**Kick-off: long-arm six-axis arc welding robot**

Builders of trailers and machine frames weld by hand because the usual robots can't reach across a 3 m frame. They want one six-axis arm, delivered with wire feeder, collision sensor and torch, ready to weld. We plan 400 a year.

**Work**
- Reach 3,110 mm from the swivel axis to the wrist centre.
- Carry 20 kg, its centre of gravity up to 80 mm in front of the tool face and 80 mm off its axis.
- Swing, shoulder and elbow at least 150 degrees/s, wrist axes at least 300.
- Work all round the base, with no blind sector.
- Tilt the mounted torch 90 degrees either way.
- Return to a seam within 0.2 mm.

**Place**
- Shoulder axis 800 to 1,000 mm above the floor, to suit customers' fixtures.
- Floor plate within 700 mm square; cables may lie outside it.
- At most 800 kg complete, for the customers' cranes.
- Spatter, grinding dust and splashes: IP54.

**Fits**
- Tool face to ISO 9409-1-50-4-M6.
- Our present six-axis cabinet: 200 V servo power, 90 V brakes.
- A 350 A welding supply. No welding current may pass through the arm.

**Life in the shop**
- Swing, shoulder or elbow may run into its end stop at full speed and load. Only cheap pieces may suffer, and they must be changed with the robot standing.
- The robot's cable set must also be changed with the robot standing.

**Cost**
Works cost at most 30,000 euros, without cabinet, welding supply, feeder and torch.

**Making**
We machine, weld, cut sheet, paint and assemble. Around us are foundries for sand, gravity and pressure casting, forges, moulders, extruders, gear makers, printing bureaus and the usual drive suppliers.

# The design

**What a 3.1 m arm asks of its joints**

The load weighs 196 N. With its centre of gravity 80 mm out and 80 mm aside, and the tool face 100 mm from the tilt axis, its lever there is √(180² + 80²) = 197 mm. That gives 39 N m at J5, and at J4 with the wrist bent. J6 sees 196 N × 0.08 m = 16 N m.

The shoulder decides the machine. Stretched level, I estimate 2,720 N m at J2 and 830 N m at J3, most of it from the arm's own weight. Every kilogram beyond the elbow therefore counts.

**Dividing the reach**

The shoulder stands 150 mm in front of the swivel axis, the upper arm is 1,150 mm long, and the forearm is 1,800 mm long and offset by 190. Stretched, that is 150 + 1,150 + √(1,800² + 190²) = 3,110 mm. A slender forearm longer than the upper arm reaches into frames and leaves the heavy elbow nearer the shoulder.

A spring or gas balancer would relieve J2, but it costs money and stands in the way of an arm that leans 90 degrees back and far forward. By estimate, J2's motor and reducer just carry the load without one, so I leave the balancer out. The price is a thin margin, still to be proved.

**Where the wrist's motors go**

Motors behind the elbow would need concentric shafts through the forearm. I estimate those at 20 kg, centred about 1.9 m from J2: 373 N m. Two 1.6 kg motors at the wrist add at most 3.2 × 9.81 × 2.96 = 93 N m. So J5's motor lies across the wrist housing and J6's inside the tilting body, and only cables pass through the forearm.

**Six drives**

All motors have brakes and absolute encoders. I take 0.85 for a reducer's efficiency and 0.78 with spur gears in front of it.

- **J1:** 20 N m × 129.2 × 0.78 = 2,015 N m, held to the reducer's 1,960. Gravity doesn't load it.
- **J2:** 26 × 129 × 0.85 = 2,850 N m against 2,720.
- **J3:** 12 × 111 × 0.85 = 1,132, held to 1,070 against 830.
- **J4:** 165 N m against 39. The reducer is chosen for its bearings: they allow 2,000 N m of tilting against an estimated 630 at rest, and 4,000 for a moment against 2,250 in an emergency stop.
- **J5:** four spur gears and a 50:1 strain wave gearhead give 51 N m against 39 and a little for the tilting body.
- **J6:** a 50:1 strain wave reducer gives 21 N m against 16.

J1 and J2 run at 175 degrees/s, which is 29.2 × 129 = 3,770 rpm of the motors' 4,000. Spur gears are bought with ground flanks. J1's tooth play comes to about 0.08 mm at full reach.

**Iron below, aluminium beyond**

Base, turret and upper arm are ductile iron, which is stiff and cheap. The upper arm is a closed box with 10 mm walls that deepens from 104 mm near the elbow to 167 at the shoulder. From the elbow on, the castings are A356. The forearm parts weigh about 20 kg; in iron they would weigh some 33 kg more and load J2 with another 33 × 9.81 × 1.9 = 615 N m, which it doesn't have.

At 400 a year, dies for such large hollow castings don't pay. Sand casting with cores does, and it asks for draft, generous fillets and 2 to 3 mm of stock on most machined faces. Most flat pieces are laser-cut and most round ones turned. The cable drum, with its two flanges and slotted hub, is printed in nylon.

A welded pedestal brings the shoulder to 340 + 565 = 905 mm. A taller iron base would need a larger mould and more metal for the same height. The foot is 600 mm square with anchors 500 apart; J2's peak of 7,840 N m pulls about 8 kN on each of two, or 11 kN on one when the arm points over a corner. A crash into J2's front stop, at 100 kN, pulls harder: 100 × 0.237 / 0.707 = 34 kN on that one, and into the rear stop 31. Before release, anchors and floor must be checked for a crash at either end of J2.

**A full turn, and still a hard stop**

A fixed lug and pin can't allow 360 degrees, because both take up room on the circle. I hang a swinging lever under the turret. The pin in the base enters one throat of the lever and swings it over, until the other throat lies round a fixed post. The turret then stops 3 degrees past either end of its range.

The 38 mm pin is soft S355. At J1's peak it sees 4,900 / 0.248 = 20 kN. It bends at about 62 kN, and over 67 degrees takes 3,150 N m × 1.17 = 3,700 J, against an estimated 2,850 J from the stretched arm.

Leaning back, J2 meets an aluminium cup that should fold 36 mm at 100 kN: 3,600 J against an estimated 2,990. J3 has a sleeved pin whose 28 mm neck bends.

Leaning forward, J2 meets a second such cup. A 22 mm polyurethane buffer would take the estimated 2,420 J of speed at over 110 kN, and no cheap piece would give way to spare the castings. The cup's 3,600 J cover them and at most 2,720 × 0.244 = 664 J of fall. J2's range ends at 115 degrees, so the arm comes to rest by 129. There the elbow's axis is 905 − 1,150 × sin 39° = 181 mm above the floor, and the housing round it has a radius of 134; at 135 degrees the axis would be at 92.

These four pieces are changed on the standing robot, J1's pin after its set screw behind the connector panel is loosened.

**Cables through, leads outside**

The robot's own cables rise through hollow J1. Those for J3 and beyond cross a duct into the upper arm on the J2 axis and loop across J3, and the wrist's go on through hollow J4. Steel guard tubes line both bores. Between the base's cable entry and the turret nothing grips the bundle, so J1's half turn twists 1.17 m of it, about 155 degrees a metre. Connectors sit on a box held by four M8 screws; with these out, the cables follow through the base's window. J6's two flat cables cross J5 as a clock spring on the drum.

The welding lead stays outside, apart from the encoder cables. With the gas hose, feeder cable and wire conduit it hangs in a 2.1 m loop outside and slides through a trumpet on an outrigger. The feeder rides on the elbow, which keeps the torch hose short.

A laminate disc, a ceramic dowel and collars under the screws insulate the torch from the tool flange. A 10 mm laminate pad lies under the feeder's insulated foot.

**Building and servicing it**

1. J1's reducer and stop go into the upturned turret, then the base. The whole is turned over onto the pedestal.
2. J2, upper arm, duct, elbow, J4 drive, forearm and the preassembled wrist follow. From the upper arm on, a pilot or dowel centres each link, and diamond pins clock all but the elbow housing.
3. The harness is drawn in and clamped from outside, then covers and welding equipment go on.

The reducers of J1 to J4 and J6 are greased through plugs, and so is J5's gear train. Reamed gauge holes set every axis to zero.

**Check against the brief**

- **Reach:** met, 3,110 mm.
- **Load of 20 kg:** wrist met at rest. J2 is to be tested: 2,850 N m leaves under 5% over an estimate, and the 80 mm overhang adds 16 N m. The moment must be reworked from weighed parts; above 2,850, J2 needs a stronger motor.
- **Speed:** met by motor speed and ratio alone: 175, 175 and 180 degrees/s (150 asked), then 350, 360 and 600 (300 asked). Lifting the stretched arm at full speed would take 2,720 × 3.05 / 0.85 = 9.8 kW from J2's 5 kW motor for a moment, and at 150 degrees/s still 8.4 kW, so speed under load is to be tested. First the motor's short-time curve must show 25 N m at 3,225 rpm; if it doesn't, J2 needs a larger one.
- **No blind sector:** met, 180 degrees either way.
- **Torch tilt:** met, 100 degrees either way. The controller must hold that limit, since the bare wrist's 140 would drive the torch too close to the housing.
- **Return within 0.2 mm:** to be tested. There are no encoders on the outputs, so reducer play isn't seen. The lost motion at full reach has yet to be added up.
- **Shoulder height and floor plate:** met, 905 mm (800 to 1,000) and 600 mm square (700).
- **Mass:** met by estimate, 690 kg complete against 800.
- **IP54:** to be tested. The side cover's nose has no screw and relies on a soft sponge gasket. If it leaks, the nose must get a screw.
- **Tool face, cabinet, welding insulation:** met by design, with four M6 on a 50 mm circle, 200 V motors and 90 V brakes, and a 350 A torch on a 70 mm² lead; insulation to be tested. Whether the cabinet's amplifier gives J2's 80 A peak is to be checked.
- **End stops:** J1 and both ends of J2 met by estimate, to be tested. J3's energy is not yet worked out; it must be set against what the pin's neck absorbs, then tested. After a crash, a pin or cup must be renewed.
- **Cable change:** met for access, through the base's window.
- **Cost:** not costed; the parts list must be priced against the 30,000 euros. Sand castings, laser-cut plates, a welded pedestal, bought gears and reducers, and doing without a balancer serve it.

design.py (build123d, millimetres) builds the pieces and their assembly, and ends with product, the parts list, where each made piece names the folder of its shop programs. Its other words: bodies: what moves as one, the first standing still; joins: how the copies of a body hold; joints: a tree, each at 0 in the pose drawn; stops: copies that meet at the end of a range; couples: gears, screws, belts and cables; followers: pushed along until they touch; cables: drawn only; order: each copy with the way it comes from, and how far; show: about six seconds of the product at work; stands: false if it is held, hung or bolted down; mounted: what a wall, door or bench holds; pushed: stays until it is moved on; yearly: how many are made in a year; spec: the ratings, loads, sizes and flows of such a product; drives: what moves each axis; tools: tool points with their payload. Part 1 of 5:

FILE: design.py
"""Long-arm six-axis arc welding robot, 20 kg at 3110 mm, on its pedestal with wire feeder and torch."""

import math
from collections import defaultdict
from functools import cache
from typing import NamedTuple

from build123d import *


# Each link is drawn in a frame of its own: x forward, y to the robot's left, z up.
# A level is a coordinate along an axis; a spot (u, v) is the other two: (y, z), (x, z) or (x, y).
# An outline runs counter-clockwise round circles (u, v, radius); a negative radius is a hollow.

PITCH = {3: 0.5, 4: 0.7, 5: 0.8, 6: 1, 8: 1.25, 10: 1.5, 12: 1.75, 16: 2, 20: 2.5}
CLEARANCE = {3: 3.4, 4: 4.5, 5: 5.5, 6: 6.6, 8: 9, 10: 11, 12: 13.5, 16: 17.5, 20: 22}
HEAD = {3: 5.5, 4: 7, 5: 8.5, 6: 10, 8: 13, 10: 16, 12: 18, 16: 24, 20: 30}  # ISO 4762
SOCKET = {3: 2.5, 4: 3, 5: 4, 6: 5, 8: 6, 10: 8, 12: 10, 16: 14, 20: 17}
KEYS = {14: (5, 2), 24: (8, 3), 35: (10, 3), 48: (8, 3), 102: (12, 3)}  # width, height over the shaft: DIN 6885, smaller on the hollow suns
DOWELS = {4: 10, 6: 12, 8: 20, 16: 26}  # ISO 2338: length, by diameter
# Beside a pilot or a round dowel stands a diamond pin. Its head bears on two lands only, and lets their distance stray by 0.1 either way.
DIAMOND_LAND, DIAMOND_WAIST = 0.2, 0.7  # shares of its diameter
# A pin that hangs, or stands in aluminium which lets go when warm, has a collar that is shut in at the joint.
PIN_FIT, PIN_COLLAR = 0.02, 1  # on the pressed shank; the collar's width and thickness
LOCATING_PINS = {"Diamond pin 4x10": (4, True, False), "Diamond pin 8x20": (8, True, False),  # diameter, diamond head, collar
                 "Diamond collar pin 4x10": (4, True, True), "Diamond collar pin 6x12": (6, True, True),
                 "Diamond collar pin 8x20": (8, True, True), "Collar pin 16x26": (16, False, True)}
DRAFT, STOCK, COVER_STOCK, LEAD = 1.5, 3, 2, 0.5
BLEND, FILLET = 8, 4
EDGE_BREAK = 0.3  # on the rims of plates and cut faces that a hand meets, drawn square
SLOPE = math.tan(math.radians(DRAFT))
PLAY, TIGHT, SHRINK_FIT = 0.04, 0.09, 0.07  # off a pilot's diameter; on a pressed one; on a sun under its keyed gear
RING_FIT, RING_PLAY = 0.01, 0.02  # a bearing's turning ring is pressed, its standing ring slides
END_FLOAT, PROUD, PILOT_GAP = 0.3, 0.5, 0.1  # behind a bearing or collar; of a hub over its shaft's end; under a sealed pilot
WASHERS = {"Washer M6": (6.4, 12, 1.6), "Washer M8": (8.4, 16, 1.6), "Washer M10": (10.5, 20, 2), "Washer M12": (13, 24, 2.5),  # ISO 7089
           "Small washer M10": (10.5, 18, 1.6), "Small washer M12": (13, 20, 2),  # ISO 7092
           "Collar washer": (6.4, 14, 2)}  # bore, outside, thickness; all hardened
# A grease plug draws its collar, which holds an FKM seal, down on a flat face. DIN 3852 from M10 on.
GREASE_PLUGS = {6: (1, 5, 10.5, 3.3), 10: (1, 8, 14, 4), 16: (1.5, 12, 22, 5)}  # pitch and length of the thread, diameter and height of the collar
MIDDLE = (0, 0)


# ---------------------------------------------------------------- kinds of feature

class Round(NamedTuple):
    """A turned shape. Outside and inside: the first level, then (diameter, level that it runs to)."""
    axis: str
    outside: tuple
    inside: tuple = ()
    centre: tuple = MIDDLE
    lead: float = LEAD
    nose: tuple = ()  # a cone that leads a lip seal on: the level of its end, its diameter there, the level that it runs to


class Facing(NamedTuple):
    """A face that is cut right across the piece."""
    name: str
    side: str
    level: float
    frame: Location = Location()


class Bore(NamedTuple):
    """A round recess. One with a mouth is an H7 seat with a lead-in there."""
    name: str
    side: str
    d: float
    level: float
    mouth: float | None = None
    centre: tuple = MIDDLE
    frame: Location = Location()


class Spigot(NamedTuple):
    """A pilot that is left standing on a round flange."""
    name: str
    side: str
    d: float
    level: float
    mouth: float
    flange: float
    frame: Location = Location()


class Pocket(NamedTuple):
    name: str
    side: str
    circles: list
    level: float
    frame: Location = Location()


class Holes(NamedTuple):
    """Kinds: drilled, reamed, flat (counterbore), tapped (through), blind (tapped)."""
    kind: str
    side: str
    level: float
    spots: list
    d: float
    depth: float
    frame: Location = Location()
    fine: float = 0

    @property
    def pitch(self):
        return self.fine or PITCH.get(self.d, 0)

    def mate(self):
        """The same holes in the piece across the joint."""
        return self._replace(side=opposite(self.side))

    def collar_rooms(self, skip=0):
        """Recesses for the collars of the pins; a plain dowel's hole is skipped."""
        return self._replace(kind="flat", spots=self.spots[skip:], d=self.d + 3 * PIN_COLLAR, depth=PIN_COLLAR + END_FLOAT)


class Bolts(NamedTuple):
    """Cap screws whose heads bear at seat and look to side; their thread begins grip further on."""
    side: str
    seat: float
    spots: list
    size: int
    length: int
    grip: float
    frame: Location = Location()

    def level(self, depth):
        return self.seat - sign(self.side) * depth

    def clear(self):
        return Holes("drilled", self.side, self.seat, self.spots, CLEARANCE[self.size], self.grip, self.frame)

    def from_joint(self):
        return self.clear()._replace(side=opposite(self.side), level=self.level(self.grip))

    def sunk(self, depth, d=None):
        """Counterbores, and their holes drilled from the joint face."""
        d = d or HEAD[self.size] + (1 if self.size < 8 else 2)
        return [Holes("flat", self.side, self.level(-depth), self.spots, d, depth, self.frame), self.from_joint()]

    def blind(self):
        depth = math.ceil(self.length - self.grip + 2 * PITCH[self.size])
        return Holes("blind", self.side, self.level(self.grip), self.spots, self.size, depth, self.frame)

    def tapped(self, wall):
        return self.blind()._replace(kind="tapped", depth=wall)

    def moved(self, u, v):
        return self._replace(spots=[(a + u, b + v) for a, b in self.spots])


class Motor(NamedTuple):
    """A servo motor on its flange, shaft up."""
    square: int
    plate: int
    pilot: float
    circle: int
    bolt: int
    shaft: int
    reach: int
    length: int
    end_screw: int


class Gear(NamedTuple):
    module: float
    teeth: int
    width: float
    bore: float
    hub: tuple = ()  # diameter, length

    @property
    def tip(self):
        return self.module * (self.teeth + 2)


def sign(side):
    return 1 if side[0] == "+" else -1


def opposite(side):
    return ("-" if side[0] == "+" else "+") + side[1]


def polar(radius, angle, centre=MIDDLE):
    return centre[0] + radius * math.cos(math.radians(angle)), centre[1] + radius * math.sin(math.radians(angle))


def circle_of(count, d, first=0, centre=MIDDLE):
    return [polar(d / 2, first + 360 * k / count, centre) for k in range(count)]


def grid(us, vs):
    return [(u, v) for u in us for v in vs]


def apart(a, b):
    """Centre distance of two gears."""
    return a.module * (a.teeth + b.teeth) / 2


def rounded(corners):
    """The outline of a polygon whose corners (u, v, radius) are rounded."""
    circles = []
    for before, (u, v, r), after in zip(corners[-1:] + corners, corners, corners[1:] + corners):
        back, on = (Vector(p[0] - u, p[1] - v).normalized() for p in (before, after))
        centre = Vector(u, v) + (back + on) * (r / abs(on.cross(back).Z))
        circles.append((centre.X, centre.Y, math.copysign(r, on.cross(back).Z)))
    return circles


def box(u0, u1, v0, v1, r):
    return rounded([(u0, v0, r), (u1, v0, r), (u1, v1, r), (u0, v1, r)])


def square(size, r, centre=MIDDLE):
    return box(centre[0] - size / 2, centre[0] + size / 2, centre[1] - size / 2, centre[1] + size / 2, r)


def disc(d, centre=MIDDLE):
    return [(*centre, d / 2)]


def both_u(half):
    return half + [(-u, *rest) for u, *rest in half[::-1] if u]


def both_v(half):
    return half + [(u, -v, *rest) for u, v, *rest in half[::-1] if v]


def grease_port(side, level, spot, size):
    pitch, length, *_ = GREASE_PLUGS[size]
    return Holes("tapped", side, level, [spot], size, length + 2, fine=pitch)


def port_cuts(port, sunk, depth, kind="drilled"):
    """A grease port's spot face, its passage and its thread."""
    return [Holes("flat", port.side, port.level + sign(port.side) * sunk, port.spots, GREASE_PLUGS[port.d][2] + 2, sunk),
            Holes(kind, port.side, port.level, port.spots, port.d - port.pitch, depth), port]


def motor_bolts(motor, side, face, centre, length):
    spots = circle_of(4, motor.circle, 45, centre)
    return Bolts(side, face + sign(side) * motor.plate, spots, motor.bolt, length, motor.plate)


# ---------------------------------------------------------------- axes and pose

PEDESTAL_HEIGHT = 340
SHOULDER = (150, 565)
UPPER_ARM, ELBOW_OFFSET, FOREARM, FLANGE_FACE = 1150, 190, 1800, 100
ARM_HEAD, ELBOW, WRIST = (0, UPPER_ARM), (0, -ELBOW_OFFSET), (FOREARM, 0)
POSE = {"J1": -28, "J2": 41, "J3": -3, "J4": 17, "J5": 26, "J6": 0}
RANGE = {"J1": (-180, 180), "J2": (-90, 115), "J3": (-127, 80), "J4": (-200, 200), "J5": (-140, 140), "J6": (-450, 450)}
OVERRUN = 3  # from the controller's limit to the hard stops of J1, J2 and J3
# J3 is counted against the upper arm; with J2's 205 degrees the forearm sweeps 412 against the horizontal.
# The wrist's ranges are the bare robot's. With the torch mounted, the controller keeps J5 within 100 degrees and J6 within 180.
# The torch's rigid end then stays 95 or more from the wrist housing; its hose needs 83 for a bend of three diameters.
# Each axis is mastered at zero by two reamed holes: a gauge pin goes through both, or at J4 and J6 a bar with two pins.

ON_BASE = Pos(0, 0, PEDESTAL_HEIGHT) * Rot(0, 0, 180)
ON_TURRET = ON_BASE * Rot(0, 0, POSE["J1"])
ON_ARM = ON_TURRET * Pos(SHOULDER[0], 0, SHOULDER[1]) * Rot(0, POSE["J2"], 0)
ON_ELBOW = ON_ARM * Pos(0, 0, UPPER_ARM) * Rot(0, POSE["J3"], 0) * Pos(0, 0, ELBOW_OFFSET)
ON_FOREARM = ON_ELBOW * Rot(POSE["J4"], 0, 0)
ON_WRIST = ON_FOREARM * Pos(FOREARM, 0, 0) * Rot(0, POSE["J5"], 0)
ON_TOOL = ON_WRIST * Rot(POSE["J6"], 0, 0)

# ---------------------------------------------------------------- motors and gears

LARGE_MOTOR = Motor(174, 18, 114.3, 200, 12, 35, 79, 255, 8)  # J2
SWIVEL_MOTOR = LARGE_MOTOR._replace(length=202)  # J1
ELBOW_MOTOR = Motor(130, 14, 110, 145, 8, 24, 58, 220, 6)  # J3
ROLL_MOTOR = Motor(80, 8, 70, 90, 5, 14, 31, 160, 4)  # J4
WRIST_MOTOR = Motor(60, 7, 50, 70, 4, 14, 30, 112, 4)  # J5, J6
MOTOR_PILOT, SHAFT_SHOULDER = 3, 8
BRAKE_FROM, ENCODER_FROM = 0.62, 0.82  # shares of a motor's length
J1_PINION, J1_WHEEL = Gear(2, 34, 24, 35, (56, 47 + PROUD)), Gear(2, 126, 20, 102)
J4_PINION, J4_WHEEL = Gear(1.25, 34, 13, 14, (26, 10 + PROUD)), Gear(1.25, 74, 11, 48)
J5_PINION, J5_IDLER, J5_WHEEL = Gear(1, 44, 8, 14, (26, 14 + PROUD)), Gear(1, 70, 8, 22 - RING_FIT), Gear(1, 56, 8, 14)
IDLER_SHOULDER, KEY_PLAY = (19, 2), 0.3
# The gears run at 9 to 13 m/s, so they are bought with flanks that are ground after hardening. J1's play is 0.08 at full reach.
BACKLASH = 0.03  # of the module, off each wheel
J1_REDUCTION, J2_REDUCTION, J3_REDUCTION, J4_REDUCTION, WAVE_REDUCTION = 34.86, 129, 111, 33, 50
END_WASHERS = {8: (8.4, 44, 3), 4: (4.3, 19, 1.5)}  # bore, outside, thickness, by the screw's size
IDLER_WASHER = (4.3, 12, 2)
BEARINGS = {"6819": (95, 120, 13), "6810": (50, 65, 7), "6809": (45, 58, 7), "6900": (10, 22, 6)}
BEARING_GAP = 0.05  # at the shields
O_RING_CORD, GROOVE_WIDTH, GROOVE_DEPTH = 2, 2.7, 1.6
O_RINGS = {"J1 carrier": 138, "J2 carrier": 237, "J3 carrier": 156, "J4 carrier": 47.5, "large case": 270, "J3 case": 184,
           "J4 case": 144, "cone": 102, "wrist": 80, "J5 case": 82.5, "J6 case": 53, "J1 grease": 12, "J4 grease": 8,
           SWIVEL_MOTOR: 125, LARGE_MOTOR: 125, ELBOW_MOTOR: 116, ROLL_MOTOR: 73, WRIST_MOTOR: 53}  # bores

# ---------------------------------------------------------------- stop pin of J3

# It holds the drive's peak torque. In a crash its neck bends, which spares the castings.
# It is then pulled by its thread, past the elbow's ring, and renewed.
STOP_SHANK, STOP_DEPTH, STOP_COLLAR, STOP_NECK = 30, 40, 4, 28
STOP_FIT = 0.04  # the shank is ground to s6, for an H7 seat
STOP_SLEEVE = (27, 38, 40)  # free bore, outside and length; it is stretched over the neck
STOP_TIP, STOP_RADIUS = STOP_COLLAR + STOP_SLEEVE[2], STOP_SLEEVE[1] / 2
STOP_PIN = Round("Z", (-STOP_DEPTH, (STOP_SHANK + STOP_FIT, 0), (36, STOP_COLLAR), (STOP_NECK, STOP_TIP)), lead=1)
STOP_PIN_THREAD = Holes("blind", "+Z", STOP_TIP, [MIDDLE], 10, 15)

# ---------------------------------------------------------------- pedestal and base

PLATE, TOP_THICK = 20, 24
FOOT_PLATE, TOP_PLATE, PEDESTAL_VENT, PEDESTAL_DRAIN = square(600, 20), box(-270, 270, -277, 277, 15), 60, 22
COLUMN, COLUMN_WALL, COLUMN_CORNER = 350, 10, 25
TOP_FACE = Spigot("clamping island", "+Z", 140, 0, 1, 780)  # the plate is faced round it after welding
ANCHORS = Bolts("+Z", PLATE - PEDESTAL_HEIGHT, grid((-250, 250), (-250, 250)), 20, 20, PLATE)

BASE_TOP, BASE_CEILING, BASE_BACK, BASE_FOOT = 149, 129, -288, 34
BASE_PLAN = rounded(both_v([(267, 183, 18), (188, 183, 10), (188, 270, 18), (-120, 270, 18), (-120, 192, 12),
                            (-204, 192, 12), (-204, 270, 18), (-264, 270, 18)]))
BASE_ROOM = rounded(both_v([(256, 172, 20), (132, 172, 10), (132, 259, 20), (-109, 259, 20), (-109, 181, 10),
                            (-253, 181, 20)]))
BASE_FEET = [box(170, 263, 174, 275, 22), box(-216, -111, 184, 275, 10)]
BASE_PAD, BASE_PAD_TOP = box(BASE_BACK - 5.5, -240, -166, 166, 8), 147
HUMP, HUMP_TOP, HUMP_SLOPE = box(BASE_BACK + 1, -182, -162, 162, 22), 165, 25
SCOOP, SCOOP_FLOOR, SCOOP_SLOPE, BASE_WALL = box(-52, 66, 240, 320, 22), 114, 20, 11
# Stretched with 20 kg at full speed, the arm brings 2850 J to J1's stop pin. The lever meets it 51 over its socket. It stands the
# drive's peak (20 kN), bends at 3150 N m (62 kN), and has taken 3700 J when, 67 degrees over, it would pass under the lever.
J1_STOP_AT, J1_STOP_BOSS, J1_STOP_BOSS_END, J1_STOP_FACE = (-248, 0), 80, 80, 163
J1_PIN_D, J1_PIN_FOOT, J1_PIN_TOP = 38, 90, 250
J1_PIN = Round("Z", (J1_PIN_FOOT, (J1_PIN_D - PLAY, J1_PIN_TOP)), lead=1)
J1_PIN_LOCK, SET_SCREW = Holes("tapped", "-X", BASE_BACK, [(0, 110)], 8, 22), (8, 20)
BASE_HUB, BASE_HUB_FACE, BASE_CORE_HOLE = 240, 122, 72
BASE_BOLTS = Bolts("+Z", 32, grid((-162, 228), (-232, 232)), 20, 55, 32)
EYE_HOLES = Holes("blind", "+Z", BASE_TOP - 2, grid((-234, 158), (-238, 238)), 16, 31)
J1_SEAT, J1_BOSS, J1_BOSS_TOP = 156, 290, 160
J1_CARRIER_BOLTS = Bolts("-Z", 124, circle_of(9, 190), 16, 60, 32)
J1_TRACK = 322  # the seal runs on the hardened and ground end of the guard tube, from here on
J1_GUARD = Round("Z", (126, (80 + TIGHT, 150), (96, J1_SEAT - END_FLOAT), (81, J1_TRACK), (80, 348)), (126, (72, 348)),
                 nose=(348, 75.5, 342))  # DIN 3760
J1_GREASE_AT, J1_GREASE_LEVEL = polar(95, 260), 128
J1_GREASE_WAY = Holes("flat", "+Z", J1_SEAT, [J1_GREASE_AT], 8, J1_SEAT - J1_GREASE_LEVEL)
BASE_PLUG = grease_port("-Y", -264, (J1_GREASE_AT[0], J1_GREASE_LEVEL), 16)
GREASE_RIB, GREASE_RIB_END = [(J1_GREASE_AT[0], BASE_PLUG.level, 15), (*J1_GREASE_AT, 15)], 112
BUSH_WALL, BUSH_LENGTH, BUSH_LIP = 2, 20, 4  # a bush with a round lip lines each end of the guard tube
J1_MASTER = Holes("reamed", "+Z", BASE_TOP, [(0, -217)], 6, 7)

# Box, cable entry and panel are the end of the harness. Four screws take them off the standing robot, and the cables follow
# through the base's window.
BOX_BACK, BOX_FLOOR, PANEL, PANEL_MIDDLE = -450, 10, 6, 76
PANEL_FACE = BOX_BACK - PANEL
BOX_OUTLINE, BOX_ROOM = box(-155, 155, 6, 146, 14), box(-146, 146, 15, 137, 38)
BOX_BOLTS = Bolts("-X", PANEL_FACE, grid((-143.5, 143.5), (17.5, 134.5)), 8, 180, BASE_BACK - PANEL_FACE)
BOX_OPENING = box(-128, 28, 30, 122, 20)
BASE_INLET, BASE_HOLE, BASE_ENTRY, BASE_WINDOW = (92, PANEL_MIDDLE), 66, 94, 100
BASE_ENTRY_BOLTS = Bolts("+X", BASE_BACK + 8, circle_of(4, 80, 45, BASE_INLET), 5, 16, 8)
BOX_CLAMP_AT, BOX_CLAMP_SEAT, BOX_CLAMP_PAD = (-340, -100), 142, box(-112, -88, 128, 150, 4)
LEAD_CLAMP, LEAD_CLAMP_HEIGHT, LEAD_CLAMP_SPAN, LEAD_HEIGHT = box(-32, 32, -10, 10, 3), 48, 48, 24  # for the feeder's leads
LEAD_CLAMP_BOLTS = Bolts("+Z", 40, circle_of(2, LEAD_CLAMP_SPAN), 6, 50, 40)
POWER_PLUG, ARM_PLUG, SIGNAL_PLUG, BATTERY = grid((104, 44, -16, -92), (PANEL_MIDDLE,))
PLUGS = {"Power connector": POWER_PLUG, "Arm power connector": ARM_PLUG, "Signal connector": SIGNAL_PLUG}
PLUG_BOLTS = Bolts("-X", PANEL_FACE - 4, grid((-16, 16), (-51.5, 51.5)), 4, 10, 4)  # size 16 B housing
BATTERY_BOLTS = Bolts("-X", PANEL_FACE - 7, grid((-28, 28), (-46, 46)), 4, 12, 7).moved(*BATTERY)
CELL, CELL_LENGTH, CELL_SPOTS = 33, 61, circle_of(4, 50, 45, BATTERY)  # IEC LR20
PLUG_CUTOUT, INSERT_DEPTH, HOOD_HEIGHT = (35, 86), 16, 92
BATTERY_CUTOUT, BATTERY_END = 77, PANEL_FACE + 65
BATTERY_LID = box(BATTERY[0] - 41, BATTERY[0] + 41, PANEL_MIDDLE - 52, PANEL_MIDDLE + 52, 8)
STANDOFF, BOARD, BOARD_SIZE = 45, 1.6, (56, 112)
BOARD_HOLES = grid((-24, 24), (-51, 0, 51))
ENCODER_PORTS, TOOL_PORTS, BATTERY_PORT = grid((-16, 16), (-40, -26, -12)), grid((16,), (14, 28)), (-16, 14)
BOARD_BOLTS = Bolts("+X", BOX_BACK + STANDOFF + BOARD, BOARD_HOLES, 3, 6, BOARD).moved(*SIGNAL_PLUG)
STANDOFF_THREAD = Holes("blind", "+Z", STANDOFF, [MIDDLE], 3, 7)
EARTH_LUG = (5.3, 10, 2.5)
EARTH_BOLT = Bolts("+X", BOX_BACK + EARTH_LUG[2], [(74, 22)], 5, 8, EARTH_LUG[2])
BASE_EARTH = EARTH_BOLT._replace(side="-X", seat=BASE_BACK - EARTH_LUG[2], spots=[(-20, 46)])
PANEL_HOLES = [*[bolts.tapped(PANEL) for bolts in (*(PLUG_BOLTS.moved(*plug) for plug in PLUGS.values()), BATTERY_BOLTS, EARTH_BOLT)],
               Holes("tapped", "-X", PANEL_FACE, BOARD_BOLTS.spots, 3, PANEL), BOX_BOLTS.clear()._replace(depth=PANEL)]

J1_DOWEL = Holes("reamed", "+Z", J1_SEAT, [polar(95, 20)], 8, 11)
BASE_SEATS = [
    Bore("reducer boss", "+Z", J1_BOSS + 8, J1_BOSS_TOP),
    Bore("carrier pilot", "+Z", 260, J1_SEAT, J1_BOSS_TOP),
    Bore("guard tube collar", "+Z", 97, 150),
    Bore("guard tube seat", "+Z", 80, 120, 150),
    Holes("flat", "+Z", BASE_TOP + 1, EYE_HOLES.spots, 37, 3), EYE_HOLES, J1_DOWEL, J1_MASTER, J1_GREASE_WAY,
]
J1_STOP_CUTS = [Bore("stop pin face", "+Z", 48, J1_STOP_FACE, None, J1_STOP_AT),
                Bore("stop pin socket", "+Z", J1_PIN_D, J1_PIN_FOOT, J1_STOP_FACE, J1_STOP_AT)]
BASE_CUTS = [
    Facing("mounting face", "-Z", 0),
    Facing("connector box face", "-X", BASE_BACK),
    Bore("cable window", "-X", BASE_WINDOW, -244, None, BASE_INLET),
    *BASE_BOLTS.sunk(4), *J1_CARRIER_BOLTS.sunk(4), BOX_BOLTS.blind(), BASE_EARTH.blind(), J1_PIN_LOCK,
    *port_cuts(BASE_PLUG, 5, 173, "flat"),
]
BOX_CLAMP_THREADS = Holes("tapped", "+Z", BOX_CLAMP_SEAT, circle_of(2, LEAD_CLAMP_SPAN, 0, BOX_CLAMP_AT), 6, 14)
BOX_CUTS = [Facing("base face", "+X", BASE_BACK), Facing("panel face", "-X", BOX_BACK),
            Bore("cable hole", "+X", BASE_HOLE, BASE_BACK - BOX_FLOOR - 2, None, BASE_INLET), BASE_ENTRY_BOLTS.tapped(BOX_FLOOR),
            Pocket("lead clamp seat", "+X", box(-123, -77, BOX_CLAMP_SEAT, 170, 11), BOX_CLAMP_AT[0] - 34), BOX_CLAMP_THREADS,
            *[Holes("drilled", side, level, BOX_BOLTS.spots, CLEARANCE[8], 82) for side, level in (("+X", BASE_BACK), ("-X", BOX_BACK))]]

# ---------------------------------------------------------------- J1 and turret

TABLE_FACE, GEAR_ROOF, J1_WHEEL_SEAT, J1_MOTOR_FACE = 255, 312, 287, 365
J1_MOTOR_ANGLE = 205
J1_MOTOR_AT = polar(apart(J1_PINION, J1_WHEEL), J1_MOTOR_ANGLE)
J1_BEARINGS, J1_SEAL, J1_SEAL_AT = (200, GEAR_ROOF), (80, 100, 10), 328
J1_CASE = Round("Z", (163, (352, TABLE_FACE), (284 - PLAY, 265)), (163, (260.1, 180), (240.1, 240), (260.1, 265)), lead=1)
J1_CARRIER = Round("Z", (J1_SEAT, (260 - PLAY, 179.9), (240, 240.1), (260, 262)),
                   (J1_SEAT, (84, 198), (112, 200), (120 + RING_PLAY, 262)), lead=1)
J1_SUN = Round("Z", (200, (95 + RING_FIT, 213), (102, 216), (118, J1_WHEEL_SEAT), (J1_WHEEL.bore + SHRINK_FIT, GEAR_ROOF),
                     (95 + RING_FIT, 325)), (200, (84, 325)))
J1_CASE_BOLTS = Bolts("-Z", 205, circle_of(16, 320, J1_MOTOR_ANGLE)[1:], 12, 70, 50)
J1_MOTOR_BOLTS = motor_bolts(SWIVEL_MOTOR, "+Z", J1_MOTOR_FACE, J1_MOTOR_AT, 35)

TABLE = rounded([(0, 240, 0), (226, 240, 0), (226, 274, 5), (212, 278, 4), (210, 290, 5), (180, 295, 8), (176, 341, 9), (0, 354, 0)])
UPRIGHT = [(86, 322, 22), (178, 308, 22), (276, 368, 22), (288, 416, 36), (*SHOULDER, 190), (36, 370, -25)]
UPRIGHT_BOSS = disc(44, (320, 498))
J2_MASTER_AT = 178  # over the J2 axis
UPRIGHT_BACK, J2_MOTOR_FACE = -40, -70
SHOULDER_BOSS, SHOULDER_BOSS_FACE, J2_MOTOR_PAD = disc(336, SHOULDER), -66, square(176, 14, SHOULDER)
TABLE_STOCK, TABLE_REACH = 5.8, 240
PINION_HOUSING, PINION_ROOM, PINION_FLOOR = [(*J1_MOTOR_AT, 60), (-120, 0, 20), (-178, 0, 30)], 98, 272
J1_MOTOR_PAD, J1_PAD_UNDERSIDE = 85, 334  # half width, level
J1_GEAR_ROOM = rounded([(0, 240, 0), (129, 240, 0), (129, GEAR_ROOF - STOCK, 6), (38, GEAR_ROOF - STOCK, 6),
                        (38, 372, 0), (0, 372, 0)])
J2_GREASE_ROOM = rounded([(0, -43, 0), (124, -43, 6), (126, -22, 3), (138, -22, 3), (139, STOCK, 0), (0, STOCK, 0)])
SHELF, SHELF_END, SHELF_RIBS = box(48, 258, 448, 468, 6), -186, [(60, 410), (246, 356)]
DUCT_FACE, DUCT_BEAM = 251, box(-96, 12, 320, 366, 12)
# Leaning back, the arm's hub meets a crush cup on the duct beam. The cup stands the drive's peak and the arm's weight (55 kN).
# In a crash it folds 36 at 100 kN: 3600 J, against 2420 J of speed and 570 J of fall. It is then renewed
# Leaning forward, the arm's lug meets a second cup on the turret's front at 118 degrees, and has folded it by 129:
# 2420 J of speed and at most 660 J of fall
FRONT_CUP_AT, FRONT_CUP_SEAT = (42, 328), 190
FRONT_CUP_BOSS = [(0, 322, 38), (*FRONT_CUP_AT, 29)]
CUP_AT, CUP_SEAT, CUP_D, CUP_BORE, CUP_HEIGHT, CUP_FLOOR = (-66, 115), 354, 50, 40, 88, 6
CRUSH_CUP = Round("Z", (0, (CUP_D, CUP_HEIGHT)))
CUP_CAP = Round("Z", (-8, (CUP_BORE + 0.4, 0), (CUP_D, 8)), lead=1.5)
CUP_BOLT = Bolts("+Z", CUP_FLOOR, [MIDDLE], 10, 25, CUP_FLOOR)
CUP_SEATS = [Pos(*CUP_AT, CUP_SEAT), Pos(FRONT_CUP_SEAT, *FRONT_CUP_AT) * Rot(0, 90, 0)]
CUP_CUTS = [Bore("hollow", "+Z", CUP_BORE, CUP_FLOOR), CUP_BOLT.clear()]
# The pin in the base runs into one throat of the lever and swings it over, until the other throat lies round a post of the block.
# Its horn then bears square on the pin, and its neck is in tension. A spanner takes plate, lever and block off the standing robot.
STOP_FACE, STOP_FLOOR, STOP_ROOF, LEVER_THICK = 188, 213, 234, 20
LEVER_PIVOT, LEVER_HUB, LEVER_REACH, LEVER_SPREAD, LEVER_SWING = (196, 0), 17, 53, 36, 50
LEVER_LEVEL = (STOP_FLOOR + STOP_ROOF) / 2
STOP_LEVER = both_v([(264, 0, 16), (262, 22, 3), (*polar(LEVER_REACH, LEVER_SPREAD, LEVER_PIVOT), -J1_PIN_D / 2), (*LEVER_PIVOT, LEVER_HUB)])
STOP_POSTS = both_v([(*polar(LEVER_REACH, LEVER_SPREAD + LEVER_SWING, LEVER_PIVOT), J1_PIN_D / 2)])
STOP_FOOT = (186, 84)
STOP_BLOCK = both_v([STOP_POSTS[0], (*STOP_FOOT, 17), (*MIDDLE, -179)])
PIVOT_D, PIVOT_LENGTH = 20, 55  # in double shear, and shut in between the turret and the plate
PIVOT_END = TABLE_FACE - END_FLOAT - PIVOT_LENGTH
STOP_BOLTS = Bolts("-Z", STOP_FACE, grid((195,), (-52, 52)), 12, 90, TABLE_FACE - STOP_FACE)
STOP_BOLT_HEAD = (18, 7.5)  # ISO 4017
STOP_DOWELS = Holes("reamed", "+Z", TABLE_FACE, both_v([STOP_FOOT]), 16, 13.5)  # two round pins share the stop's force
STOP_BLOCK_CUTS = [*[Spigot("post", "-Z", 2 * r, STOP_ROOF, STOP_FLOOR, 120, Pos(x, y, 0)) for x, y, r in STOP_POSTS],
                   STOP_BOLTS.from_joint()._replace(depth=TABLE_FACE - STOP_FLOOR),
                   STOP_DOWELS, STOP_DOWELS.collar_rooms(), Holes("reamed", "+Z", TABLE_FACE, [LEVER_PIVOT], PIVOT_D, TABLE_FACE - STOP_ROOF + 1)]
STOP_PLATE_HOLES = STOP_BOLTS._replace(grip=STOP_FLOOR - STOP_FACE).from_joint()
PIVOT_SEAT = Bore("pivot seat", "+Z", PIVOT_D, PIVOT_END, STOP_FLOOR, LEVER_PIVOT)
# The feeder's leads slide through a trumpet on an outrigger, which carries their hanging loop round outside the pedestal
OUTRIGGER_SEAT, OUTRIGGER_THICK, OUTRIGGER_EAR_END = 575, 10, -114
OUTRIGGER_TOP, OUTRIGGER_EAR = OUTRIGGER_SEAT + OUTRIGGER_THICK, box(-39, -5, 542, OUTRIGGER_SEAT + 5, 5)
OUTRIGGER_BOLTS = Bolts("+Z", OUTRIGGER_TOP, grid((-22,), (-100, -76)), 10, 25, OUTRIGGER_THICK)
TRUMPET_AT, TRUMPET_D, TRUMPET_BORE, TRUMPET_HOLE, TRUMPET_FLARE = (-260, -295), 112, 50, 64, 24
OUTRIGGER = [*[(*spot, 15) for spot in OUTRIGGER_BOLTS.spots], (*TRUMPET_AT, 20)]
OUTRIGGER_CUTS = [Pocket("outrigger seat", "+Z", box(-46, 0, -120, -59, 6), OUTRIGGER_SEAT), OUTRIGGER_BOLTS.blind()]
TRUMPET_BOLTS = Bolts("-Z", OUTRIGGER_SEAT, circle_of(3, 92, 40), 6, 25, OUTRIGGER_THICK)

GUARD_SEAT, GUARD_SHEET, GUARD_SIDE, GUARD_TOP, GUARD_FOOT = 341, 3, 24, 580, 62
GUARD_CORNERS = [(-92, 376, 4), (-50, 376, 6), (-50, GUARD_TOP, 10), (-140, GUARD_TOP, 12), (-185, 420, 30), (-185, 376, 6), (-150, 376, 4)]
GUARD_BOLTS = Bolts("+Z", GUARD_SEAT + GUARD_SHEET, grid((-138, -104), (50,)), 6, 12, GUARD_SHEET)
ON_SHIELD, SHIELD_SIDE, SHIELD_FOOT = Rot(0, 0, -34), 128, 158  # in front of the cables that leave J1
SHIELD_CORNERS = [(70, 385, 8), (0, 412, 20), (-64, 412, 8)]
SHIELD_BOLTS = GUARD_BOLTS._replace(spots=grid((-54, 60), (149,)), frame=ON_SHIELD)
TURRET_CLAMP, TURRET_CLAMP_BOLTS = box(-52, 22, -150, -130, 3), Bolts("+Z", GUARD_SEAT + 40, grid((-45, 15), (-140,)), 6, 50, 40)

J2_CARRIER_FACE, HUB_FACE, J2_SEAL, J2_SEAL_AT = 58, 52, (50, 68, 8), -54
J2_CASE = Round("Y", (-25, (284 - PLAY, 0), (325, 28), (282, 49)), (-25, (250.1, -10), (230.1, 30), (250.1, 49)), SHOULDER, 1)
J2_CARRIER = Round("Y", (-42, (250, -10.1), (230, 30.1), (250 - PLAY, J2_CARRIER_FACE)), (-42, (52, J2_CARRIER_FACE)), lead=1)
J2_INPUT = Round("Z", (SHAFT_SHOULDER, (50, 92), (30, 117)), (SHAFT_SHOULDER, (35, 79), (9, 117)))  # on the motor's shaft
J2_DRAW_BOLT = Bolts("+Z", 117, [MIDDLE], 8, 55, 38)
J2_SPUR = (76, 54, 90)  # the cranks' spur gears: diameter, radius from the axis, angle of the first
J2_CASE_BOLTS = Bolts("+Y", 28, circle_of(16, 304, 0, SHOULDER), 12, 45, 28)
J2_MOTOR_BOLTS = motor_bolts(LARGE_MOTOR, "-Y", J2_MOTOR_FACE, SHOULDER, 30)

DUCT_PLATE, DUCT_TOP, DUCT_WALL, DUCT_BOSS = 10, 326, 5, 26
DUCT_JOINT = DUCT_FACE + DUCT_PLATE
DUCT_BODY = [(-58, 348, 22), (-8, 348, 22), (*SHOULDER, 66), (-72, 462, -40), (-58, 398, 22)]
DUCT_INLET, DUCT_HOLE, ARM_HOLE = (-26, 394), 48, 70
DUCT_BOLTS = Bolts("+Y", DUCT_JOINT, grid((-54, -14), (345,)), 10, 25, DUCT_PLATE)
DUCT_COVER_BOLTS = Bolts("+Y", DUCT_JOINT + 41, [polar(57, a, SHOULDER) for a in (-35, 45, 125)] + [(90, 426), (22, 359), (36, 516), (-71, 400)],
                         6, 50, 41)
HARNESS_AT, HARNESS_SLOPE, HARNESS_HEIGHT, HARNESS_SPAN = (90, 505), 45, 32, 52  # clamp in the duct
HARNESS_CLAMP = box(-10, 10, -34, 34, 3)
ON_DUCT = Pos(HARNESS_AT[0], DUCT_JOINT, HARNESS_AT[1]) * Rot(-90, 0, -HARNESS_SLOPE)
HARNESS_BOLTS = Bolts("+Z", 42, circle_of(2, HARNESS_SPAN, 90), 6, 50, 42, ON_DUCT)
DUCT_THREADS = [DUCT_COVER_BOLTS.tapped(DUCT_PLATE),
                Holes("tapped", "+Y", DUCT_JOINT, circle_of(2, HARNESS_SPAN, HARNESS_SLOPE + 90, HARNESS_AT), 6, DUCT_PLATE)]
TURRET_PLUGS = [grease_port("+Z", 363, (-62, 60), 10), grease_port("-Y", SHOULDER_BOSS_FACE + 2, polar(112, 90, SHOULDER), 10)]

TURRET_CUTS = [
    Facing("table face", "-Z", TABLE_FACE),
    Bore("J1 case pilot", "-Z", 284, 265 + PILOT_GAP, TABLE_FACE),
    Bore("gear room", "-Z", 266, GEAR_ROOF),
    Bore("sun bearing seat", "-Z", 120 + RING_PLAY, 325 + END_FLOAT, GEAR_ROOF),
    Bore("bearing relief", "-Z", 112, 327),
    Bore("J1 seal seat", "-Z", J1_SEAL[1], J1_SEAL_AT + J1_SEAL[2], 327),
    Bore("cable bore", "-Z", 84, 372),
    Pocket("J1 motor pad", "+Z", square(174, 11, J1_MOTOR_AT), J1_MOTOR_FACE),
    Bore("J1 motor pilot", "+Z", SWIVEL_MOTOR.pilot, J1_MOTOR_FACE - 5, J1_MOTOR_FACE, J1_MOTOR_AT),
    Pocket("clamp seat", "+Z", box(-56, 26, -154, -126, 6), GUARD_SEAT), TURRET_CLAMP_BOLTS.blind(),
    Pocket("guard seat", "+Z", box(-158, -86, 20, 70, 11), GUARD_SEAT), GUARD_BOLTS.blind(),
    Pocket("shield seat", "+Z", box(-67, 73, SHIELD_SIDE - 2, SHIELD_FOOT + 6, 6), GUARD_SEAT, ON_SHIELD), SHIELD_BOLTS.blind(),
    Facing("duct face", "+Y", DUCT_FACE),
    Bore("J2 reducer face", "+Y", 344, 0, None, SHOULDER),
    Bore("J2 case pilot", "+Y", 284, -25 - PILOT_GAP, 0, SHOULDER),
    Bore("J2 grease room", "+Y", 258, -46, None, SHOULDER),
    Bore("J2 seal seat", "+Y", J2_SEAL[1], J2_SEAL_AT, -46, SHOULDER),
    Pocket("J2 motor pad", "-Y", square(184, 11, SHOULDER), J2_MOTOR_FACE),
    Bore("J2 motor pilot", "-Y", LARGE_MOTOR.pilot, J2_MOTOR_FACE + 5, J2_MOTOR_FACE, SHOULDER),
    Bore("input gear bore", "-Y", 56, -52, None, SHOULDER),
    J1_CASE_BOLTS.blind(), STOP_BOLTS.blind(), J1_MOTOR_BOLTS.blind(), J2_CASE_BOLTS.blind(),
    J2_MOTOR_BOLTS.blind(), DUCT_BOLTS.blind(), STOP_DOWELS.mate(), *port_cuts(TURRET_PLUGS[0], 4, 52), *port_cuts(TURRET_PLUGS[1], 3, 19),
    Bore("crush cup seat", "+Z", CUP_D + 12, CUP_SEAT, None, CUP_AT), *[CUP_BOLT._replace(frame=seat).blind() for seat in CUP_SEATS],
    J1_MASTER._replace(side="-Z", level=TABLE_FACE, depth=24), Holes("reamed", "+Y", 0, [polar(J2_MASTER_AT, 90, SHOULDER)], 6, -UPRIGHT_BACK),
    Bore("front cup seat", "+X", CUP_D + 12, FRONT_CUP_SEAT, None, FRONT_CUP_AT),
]
DUCT_COVER_CUTS = [Facing("joint face", "-Y", DUCT_JOINT), *DUCT_COVER_BOLTS.sunk(DUCT_TOP - DUCT_COVER_BOLTS.seat, 17)]

# ---------------------------------------------------------------- upper arm

ARM_PARTING, ARM_INNER, ARM_OUTER, COVER_SEAT, COVER, ARM_WALL = 150, 130, 237, 240, 3, 10
HUB_FLANGE, HUB_FLOOR, HUB_RIM, HEAD_FLOOR = 296, 90, 170, 156
HUB = both_u([(0, 0, 152), (50, 330, 20)])
HUB_RECESS = both_u([(150, -170, 10), (150, -100, 10), (130, -74, -10), (0.5, 0, 138), (91, 87, 14)])
HUB_ROOM = both_u([(98, 130, 16), (52, 270, 16)])
WAIST = (82, 74)  # the neck is scooped out round both upper groups of hub bolts
NECK, NECK_ROOM = both_u([(0, 0, 58), (*WAIST, -40), (63, 120, 5)]), both_u([(0, 0, 45), (*WAIST, -53), (48, 136, 12)])
BEAM_EDGE, HUB_BACK, HEAD_PAD = 15, 60, 196
BEAM_ROWS = [(110, 84, 70), (204, 84, 70), (298, 84, 76), (392, 83, 96), (486, 83, 115), (580, 83, 126), (674, 83, 131),
             (768, 84, 133), (862, 85, 133), (956, 92, 133), (1050, 101, 133)]  # z, half width, inner face
HEAD_OUTLINE = both_u([(92, 1024, 12), (0, UPPER_ARM, 106)])
HEAD_WINDOW = both_u([(60, 1066, 22), (0, UPPER_ARM, 84)])
HATCH, HATCH_WINDOW = box(-72, 72, 115, 260, 10), box(-48, 48, 140, 236, 16)
STOP_LUG, STOP_LUG_TIP = rounded([(46, 168, 8), (168, 246.5, 8), (152, 270, 10), (46, 292, 8)]), 12
MASTER_RIB = rounded([(-14, 166, 5), (52, 166, 5), (66, 192, 5), (-14, 192, 5)])
HUB_BOLTS = Bolts("+Y", 88, [polar(r, group + turn) for group in (22, 158, 270)
                             for r, turn in ((108, -24), (108, -12), (108, 0), (108, 12), (108, 24), (84, 0))], 12, 50, 30)
J3_CARRIER_FACE = 133
HEAD_BOLTS = Bolts("+Y", 154, [polar(68, group + turn, ARM_HEAD) for group in (90, 210, 330)
                               for turn in (-27, -9, 9, 27)], 10, 40, 21)
HEAD_COVER_BOLTS = Bolts("+Y", COVER_SEAT + COVER, both_u([(64, 1028), (94, 1040), (95, 1092), polar(95, 21, ARM_HEAD),
                                                           polar(95, 71, ARM_HEAD)]), 6, 12, COVER)
HATCH_BOLTS = Bolts("+Y", COVER_SEAT + COVER, grid((-62, 62), (125, 250)), 6, 12, COVER)
HEAD_PLUG, PLUG_HOLE, ARM_OUTLET = (-60, 1179), 16, (-25, 950)
COVER_PLUG = Round("Z", (-6, (PLUG_HOLE + 0.4, 0), (21, 3)))
J2_DOWEL = Holes("reamed", "-Y", J2_CARRIER_FACE, [polar(107, 330)], 8, 11)
J3_DOWEL = Holes("reamed", "-Y", J3_CARRIER_FACE, [polar(69, 11, ARM_HEAD)], 8, 11)
ARM_EARTH = EARTH_BOLT._replace(side="+Y", seat=HEAD_FLOOR, spots=[ARM_HEAD])
ARM_PLUGS = [grease_port("+Y", HUB_FLOOR - 2, (64, -54), 10), grease_port("+Y", HEAD_FLOOR - 2, HEAD_PLUG, 10)]  # each over a crank's pocket
RIM_HOLES = Holes("blind", "+Y", HUB_RIM, grid((-129, 129), (-66,)), 6, 10)
ENTRY_THICK, OUTLET_FACE, ARM_ENTRY = 16, 134, 76  # split cable entries
ARM_ENTRY_BOLTS = Bolts("-Y", OUTLET_FACE - 8, circle_of(4, 62, 45, ARM_OUTLET), 5, 16, 8)
J3_STOP_REACH, J3_STOP_ANGLE, J3_STOP_FACE = 153, 280, 134
J3_MASTER_REACH, J3_MASTER_ANGLE = 143, 240
J3_STOP_AT = polar(J3_STOP_REACH, J3_STOP_ANGLE, ARM_HEAD)
J3_STOP_BOSS, J3_STOP_BOSS_END = [(*J3_STOP_AT, 29), (88, 1030, 12), (50, 1066, 12), (10, 1066, 12)], 182
ARM_CLAMP_AT, ARM_CLAMP_SEAT = (-38, 700), 134  # for the feeder's leads
ARM_CUTS = [
    Facing("cover seats", "+Y", COVER_SEAT),
    Bore("cable inlet", "+Y", ARM_HOLE, 222),
    Bore("J2 hub face", "-Y", HUB_FLANGE + 8, HUB_FACE),
    Bore("J2 carrier pilot", "-Y", 250, J2_CARRIER_FACE, HUB_FACE),
    Bore("J3 head face", "-Y", HEAD_PAD + 8, ARM_INNER, None, ARM_HEAD),
    Bore("J3 carrier pilot", "-Y", 170, J3_CARRIER_FACE, ARM_INNER, ARM_HEAD),
    Bore("cable entry seat", "-Y", ARM_ENTRY + 2, OUTLET_FACE, None, ARM_OUTLET),
    Bore("cable outlet", "-Y", DUCT_HOLE, 146, None, ARM_OUTLET), ARM_ENTRY_BOLTS.tapped(ARM_WALL),
    Bore("stop pin face", "-Y", 40, J3_STOP_FACE, None, J3_STOP_AT),
    Bore("stop pin seat", "-Y", STOP_SHANK, J3_STOP_FACE + STOP_DEPTH + 1, J3_STOP_FACE, J3_STOP_AT),
    *port_cuts(ARM_PLUGS[0], 4, HUB_BOLTS.grip), *port_cuts(ARM_PLUGS[1], 4, HEAD_BOLTS.grip), RIM_HOLES,
    Holes("reamed", "-Y", STOP_LUG_TIP + FILLET, [(0, J2_MASTER_AT)], 6, 7),
    Holes("reamed", "-Y", ARM_INNER + 1, [polar(J3_MASTER_REACH, J3_MASTER_ANGLE, ARM_HEAD)], 6, 7),
    *HUB_BOLTS.sunk(4), *HEAD_BOLTS.sunk(4), HEAD_COVER_BOLTS.blind(), HATCH_BOLTS.blind(), J2_DOWEL, J3_DOWEL,
    Pocket("lead clamp seat", "-Y", box(-90, 0, ARM_CLAMP_AT[1] - 13, ARM_CLAMP_AT[1] + 13, 6), ARM_CLAMP_SEAT),
    Holes("tapped", "-Y", ARM_CLAMP_SEAT, circle_of(2, LEAD_CLAMP_SPAN, 0, ARM_CLAMP_AT), 6, ARM_WALL),
    Holes("flat", "+Y", HEAD_FLOOR, ARM_EARTH.spots, 18, EARTH_LUG[2]), ARM_EARTH.blind(),
]

# ---------------------------------------------------------------- J3 and elbow

J3_CASE_FACE, J3_MOTOR_FACE, J3_SEAL, J3_SEAL_AT = 70, -6, (40, 55, 8), 12
J3_CASE = Round("Y", (50, (196 - PLAY, J3_CASE_FACE), (244, 110), (198, 126)), (50, (170.1, 62), (154.1, 112), (170.1, 126)), ELBOW, 1)
J3_CARRIER = Round("Y", (40, (170, 61.9), (154, 112.1), (170 - PLAY, J3_CARRIER_FACE)), (40, (42, J3_CARRIER_FACE)), ARM_HEAD, 1)
J3_INPUT = Round("Z", (SHAFT_SHOULDER, (40, 100), (22, 128)), (SHAFT_SHOULDER, (24, 58), (6.6, 128)))  # on the motor's shaft
J3_DRAW_BOLT = Bolts("+Z", 128, [MIDDLE], 6, 80, 70)
J3_SPUR = (52, 38, 150)
J3_CASE_BOLTS = Bolts("+Y", 110, circle_of(12, 222, 15, ELBOW), 10, 60, 40)
J3_MOTOR_BOLTS = motor_bolts(ELBOW_MOTOR, "-Y", J3_MOTOR_FACE, ELBOW, 30)
J3_PLUGS = grease_port("-Y", 2, polar(82, 270, ELBOW), 10)

ELBOW_FACE, ELBOW_SIDES, ELBOW_WALL, ELBOW_RING = 120, (-136, 112), 16, 268
ELBOW_BOX, ELBOW_ROOM = box(-112, 114, -108, 133, 28), box(-100, 96, -98, 119, 20)
ELBOW_NOSE = rounded([(0, 40, 0), (96, 40, 0), (119, 104, 20), (119, ELBOW_FACE + STOCK, 0), (0, 132, 0)])
J3_CASE_PAD, J3_GREASE_ROOM, J3_GREASE_FLOOR, J3_MOTOR_PAD = 248, 178, 20, square(132, 12, ELBOW)
BOLT_BOSS, BOLT_BOSS_END, HOOD_LEDGE = 28, 78, 12
APRON, APRON_SIDES = box(96, 116, -252, -80, 7), (ELBOW_SIDES[0], 56)
SIDE_PAD, SIDE_PAD_TOP = box(6, 98, -48, 44, 8), 115
SIDE_BOSS = disc(28, (-18, -42))
J3_LUG, J3_LUG_THICK = (112, 176), 40  # the stop pin meets one at either end of J3: inner and outer radius
J3_MASTER = Holes("reamed", "+Y", 40, [polar(J3_MASTER_REACH, J3_MASTER_ANGLE, ELBOW)], 6, 40)
J3_MASTER_EAR = [(*J3_MASTER.spots[0], 10), (*polar(114, J3_MASTER_ANGLE, ELBOW), 18)]

HOOD_SLOPE = 50
ON_HOOD = Pos(-28, 0, 33) * Rot(0, -HOOD_SLOPE, 0)
HOOD_FLANGE, HOOD_RIM, HOOD_WALL = box(-120, 120, *ELBOW_SIDES, 30), 8, 5
HOOD_OPENING = box(-98, 98, -118, 94, 25)
HOOD_ROWS = [(4, -103, 105, -120, 96), (26, -93, 95, -117, 93), (48, -75, 73, -111, 87), (64, -52, 48, -102, 78),
             (73, -28, 24, -90, 66)]  # height, back, front, right, left
HOOD_BOLTS = Bolts("+Z", HOOD_RIM - 1, grid((-72, 0, 72), (-128, 104)) + grid((-112, 113), (-12,)), 5, 16, HOOD_RIM - 1, ON_HOOD)
FEEDER_SEAT, BRACKET = 138, 6
FEEDER_BOSS, FEEDER_BOSS_ENDS = box(56, 104, 100, FEEDER_SEAT + 5, 6), (-88, 88)
BRACKET_BOLTS = Bolts("+Z", FEEDER_SEAT + BRACKET, grid((68, 92), (-72, 72)), 8, 20, BRACKET)
ELBOW_INLET, ELBOW_HOLE, INLET_FACE, ELBOW_ENTRY = (-52, -66), 32, -134, 60
ELBOW_ENTRY_BOLTS = Bolts("-Y", INLET_FACE - 6, circle_of(4, 46, 45, ELBOW_INLET), 5, 16, 6)
LOOP_AT, LOOP_SEAT, LOOP_EAR_THICK = (-145, -275), 2, 22  # a clamp on this ear takes all ten cables of the J3 loop
LOOP_EAR = [(-168, LOOP_AT[1], 15), (-84, LOOP_AT[1], 15), (-112, -232, 12)]
LOOP_CLAMP = box(-179, -111, -285, -265, 3)
LOOP_BOLTS = Bolts("-Y", LOOP_SEAT - 38, circle_of(2, HARNESS_SPAN, 0, LOOP_AT), 6, 50, 38)
ON_ZERO_PLATE = Pos(0, 0, -ELBOW_OFFSET) * Rot(0, -41, 0)
J3_ZERO, J3_ZERO_PAD = box(131, 184, -6, 6, 2), box(92, 119, -130, -82, 6)
J3_ZERO_BOLTS = Bolts("+Y", 116, grid((137, 148), (0,)), 5, 16, 4, ON_ZERO_PLATE)
TOOL_SOCKET, SPARE_SOCKET, APRON_FACE = (-92, -168), (-40, -222), 111
TOOL_PLUG, SPARE_CAP = Round("Z", (-15, (16, 0), (26, 12), (32, 48), (16, 62))), Round("Z", (-15, (16, 0), (24, 6), (20, 24)))
SOCKET_HOLES = Holes("tapped", "+X", APRON_FACE, [TOOL_SOCKET, SPARE_SOCKET], 16, 15)

GEAR_CASE, GEAR_CASE_FRONT, J4_CASE_FACE, J4_CARRIER_FACE = 236, 190, 176, 232
GEAR_CASE_ROOM = rounded([(0, 141, 0), (45, 141, 5), (47, 163, 5), (73, 163, 4), (75, 179, 4), (87, 179, 4),
                          (89, 200, 0), (0, 200, 0)])
# Screws that bear on cast aluminium have washers, and are set to 20 kN (M8), 32 kN (M10) and 44 kN (M12): 145 MPa on the casting.
# The gear case's face then stays shut up to 6100 N m, against 2250 in an emergency stop.
GEAR_CASE_BOLTS, BOLT_NOTCH = Bolts("+X", 152, circle_of(4, 212, 45), 12, 60, 32), 12.5
CASE_DOWELS = Holes("reamed", "-X", ELBOW_FACE, grid((0,), (-100, 100)), 8, 11)
ELBOW_CUTS = [
    Bore("J3 reducer face", "+Y", J3_CASE_PAD + 8, J3_CASE_FACE, None, ELBOW),
    Bore("J3 case pilot", "+Y", 196, 50 - PILOT_GAP, J3_CASE_FACE, ELBOW),
    Bore("J3 grease room", "+Y", J3_GREASE_ROOM, J3_GREASE_FLOOR, None, ELBOW),
    Bore("J3 seal seat", "+Y", J3_SEAL[1], J3_SEAL_AT, J3_GREASE_FLOOR, ELBOW),
    Pocket("zero plate seat", "+Y", box(86, 126, -136, -76, 11), ELBOW_SIDES[1]),
    Pocket("J3 motor pad", "-Y", square(140, 11, ELBOW), J3_MOTOR_FACE),
    Bore("J3 motor pilot", "-Y", ELBOW_MOTOR.pilot, J3_MOTOR_FACE + 5, J3_MOTOR_FACE, ELBOW),
    Bore("input gear bore", "-Y", 46, 14, None, ELBOW),
    Bore("gear case face", "+X", 244, ELBOW_FACE),
    Pocket("J4 motor opening", "+X", box(-110, 10, -43, 48, 11), 88),
    Bore("gear case pilot", "+X", 100, 88, ELBOW_FACE),
    Facing("feeder seat", "+Z", FEEDER_SEAT),
    Facing("hood face", "+Z", 0, ON_HOOD),
    Bore("cable entry seat", "-Y", ELBOW_ENTRY + 2, INLET_FACE, None, ELBOW_INLET),
    Bore("cable inlet", "-Y", ELBOW_HOLE, -116, None, ELBOW_INLET), ELBOW_ENTRY_BOLTS.tapped(ELBOW_WALL),
    Holes("flat", "+X", APRON_FACE + 6, SOCKET_HOLES.spots, 34, 6), SOCKET_HOLES,
    J3_CASE_BOLTS.blind(), J3_MOTOR_BOLTS.blind(), GEAR_CASE_BOLTS.blind(),
    BRACKET_BOLTS.tapped(22)._replace(spots=BRACKET_BOLTS.spots[:2]), BRACKET_BOLTS.blind()._replace(spots=BRACKET_BOLTS.spots[2:]),
    J3_ZERO_BOLTS.blind(), HOOD_BOLTS.blind(), CASE_DOWELS.mate(), *port_cuts(J3_PLUGS, 3, 19), J3_MASTER,
    Pocket("loop clamp seat", "-Y", box(-186, -104, -288, -262, 6), LOOP_SEAT), LOOP_BOLTS.blind(),
]
HOOD_CUTS = [Facing("joint face", "-Z", 0), *HOOD_BOLTS._replace(frame=Location()).sunk(3)]

# ---------------------------------------------------------------- J4 and forearm

J4_MOTOR_AT = (-apart(J4_PINION, J4_WHEEL), 0)
J4_BEARINGS, J4_SEAL, J4_SEAL_AT, J4_WHEEL_SEAT, J4_TRACK = (131, 213), (35, 47, 7), 122, 151, 135
J4_CASE = Round("X", (160, (156 - PLAY, J4_CASE_FACE), (182, 188), (156, 225)), (160, (134.1, 172), (120.1, 213), (134.1, 225)))
J4_CARRIER = Round("X", (161, (134, 171.9), (120, 213.1), (134 - PLAY, J4_CARRIER_FACE)),
                   (161, (58 + RING_PLAY, 220), (53, 222), (37, J4_CARRIER_FACE)))
J4_SUN = Round("X", (131, (45 + RING_FIT, 138), (J4_WHEEL.bore + SHRINK_FIT, J4_WHEEL_SEAT), (56, 211), (48.5, 213),
                     (45 + RING_FIT, 220)), (131, (37, 220)))
J4_GUARD = Round("X", (116, (35, J4_TRACK), (36, J4_CARRIER_FACE + END_FLOAT), (44, 235), (35 + TIGHT, 245)), (116, (29, 245)),
                 nose=(116, 32, 120))  # DIN 3760
J4_CASE_BOLTS = Bolts("+X", 188, circle_of(16, 170, 11.25), 6, 25, 12)
J4_MOTOR_BOLTS = motor_bolts(ROLL_MOTOR, "-X", ELBOW_FACE, J4_MOTOR_AT, 16)
J4_PLUGS = grease_port("+Y", 113, (146, 0), 10)
J4_MASTER = Holes("reamed", "-Y", -114, [(170, 0)], 6, 7)
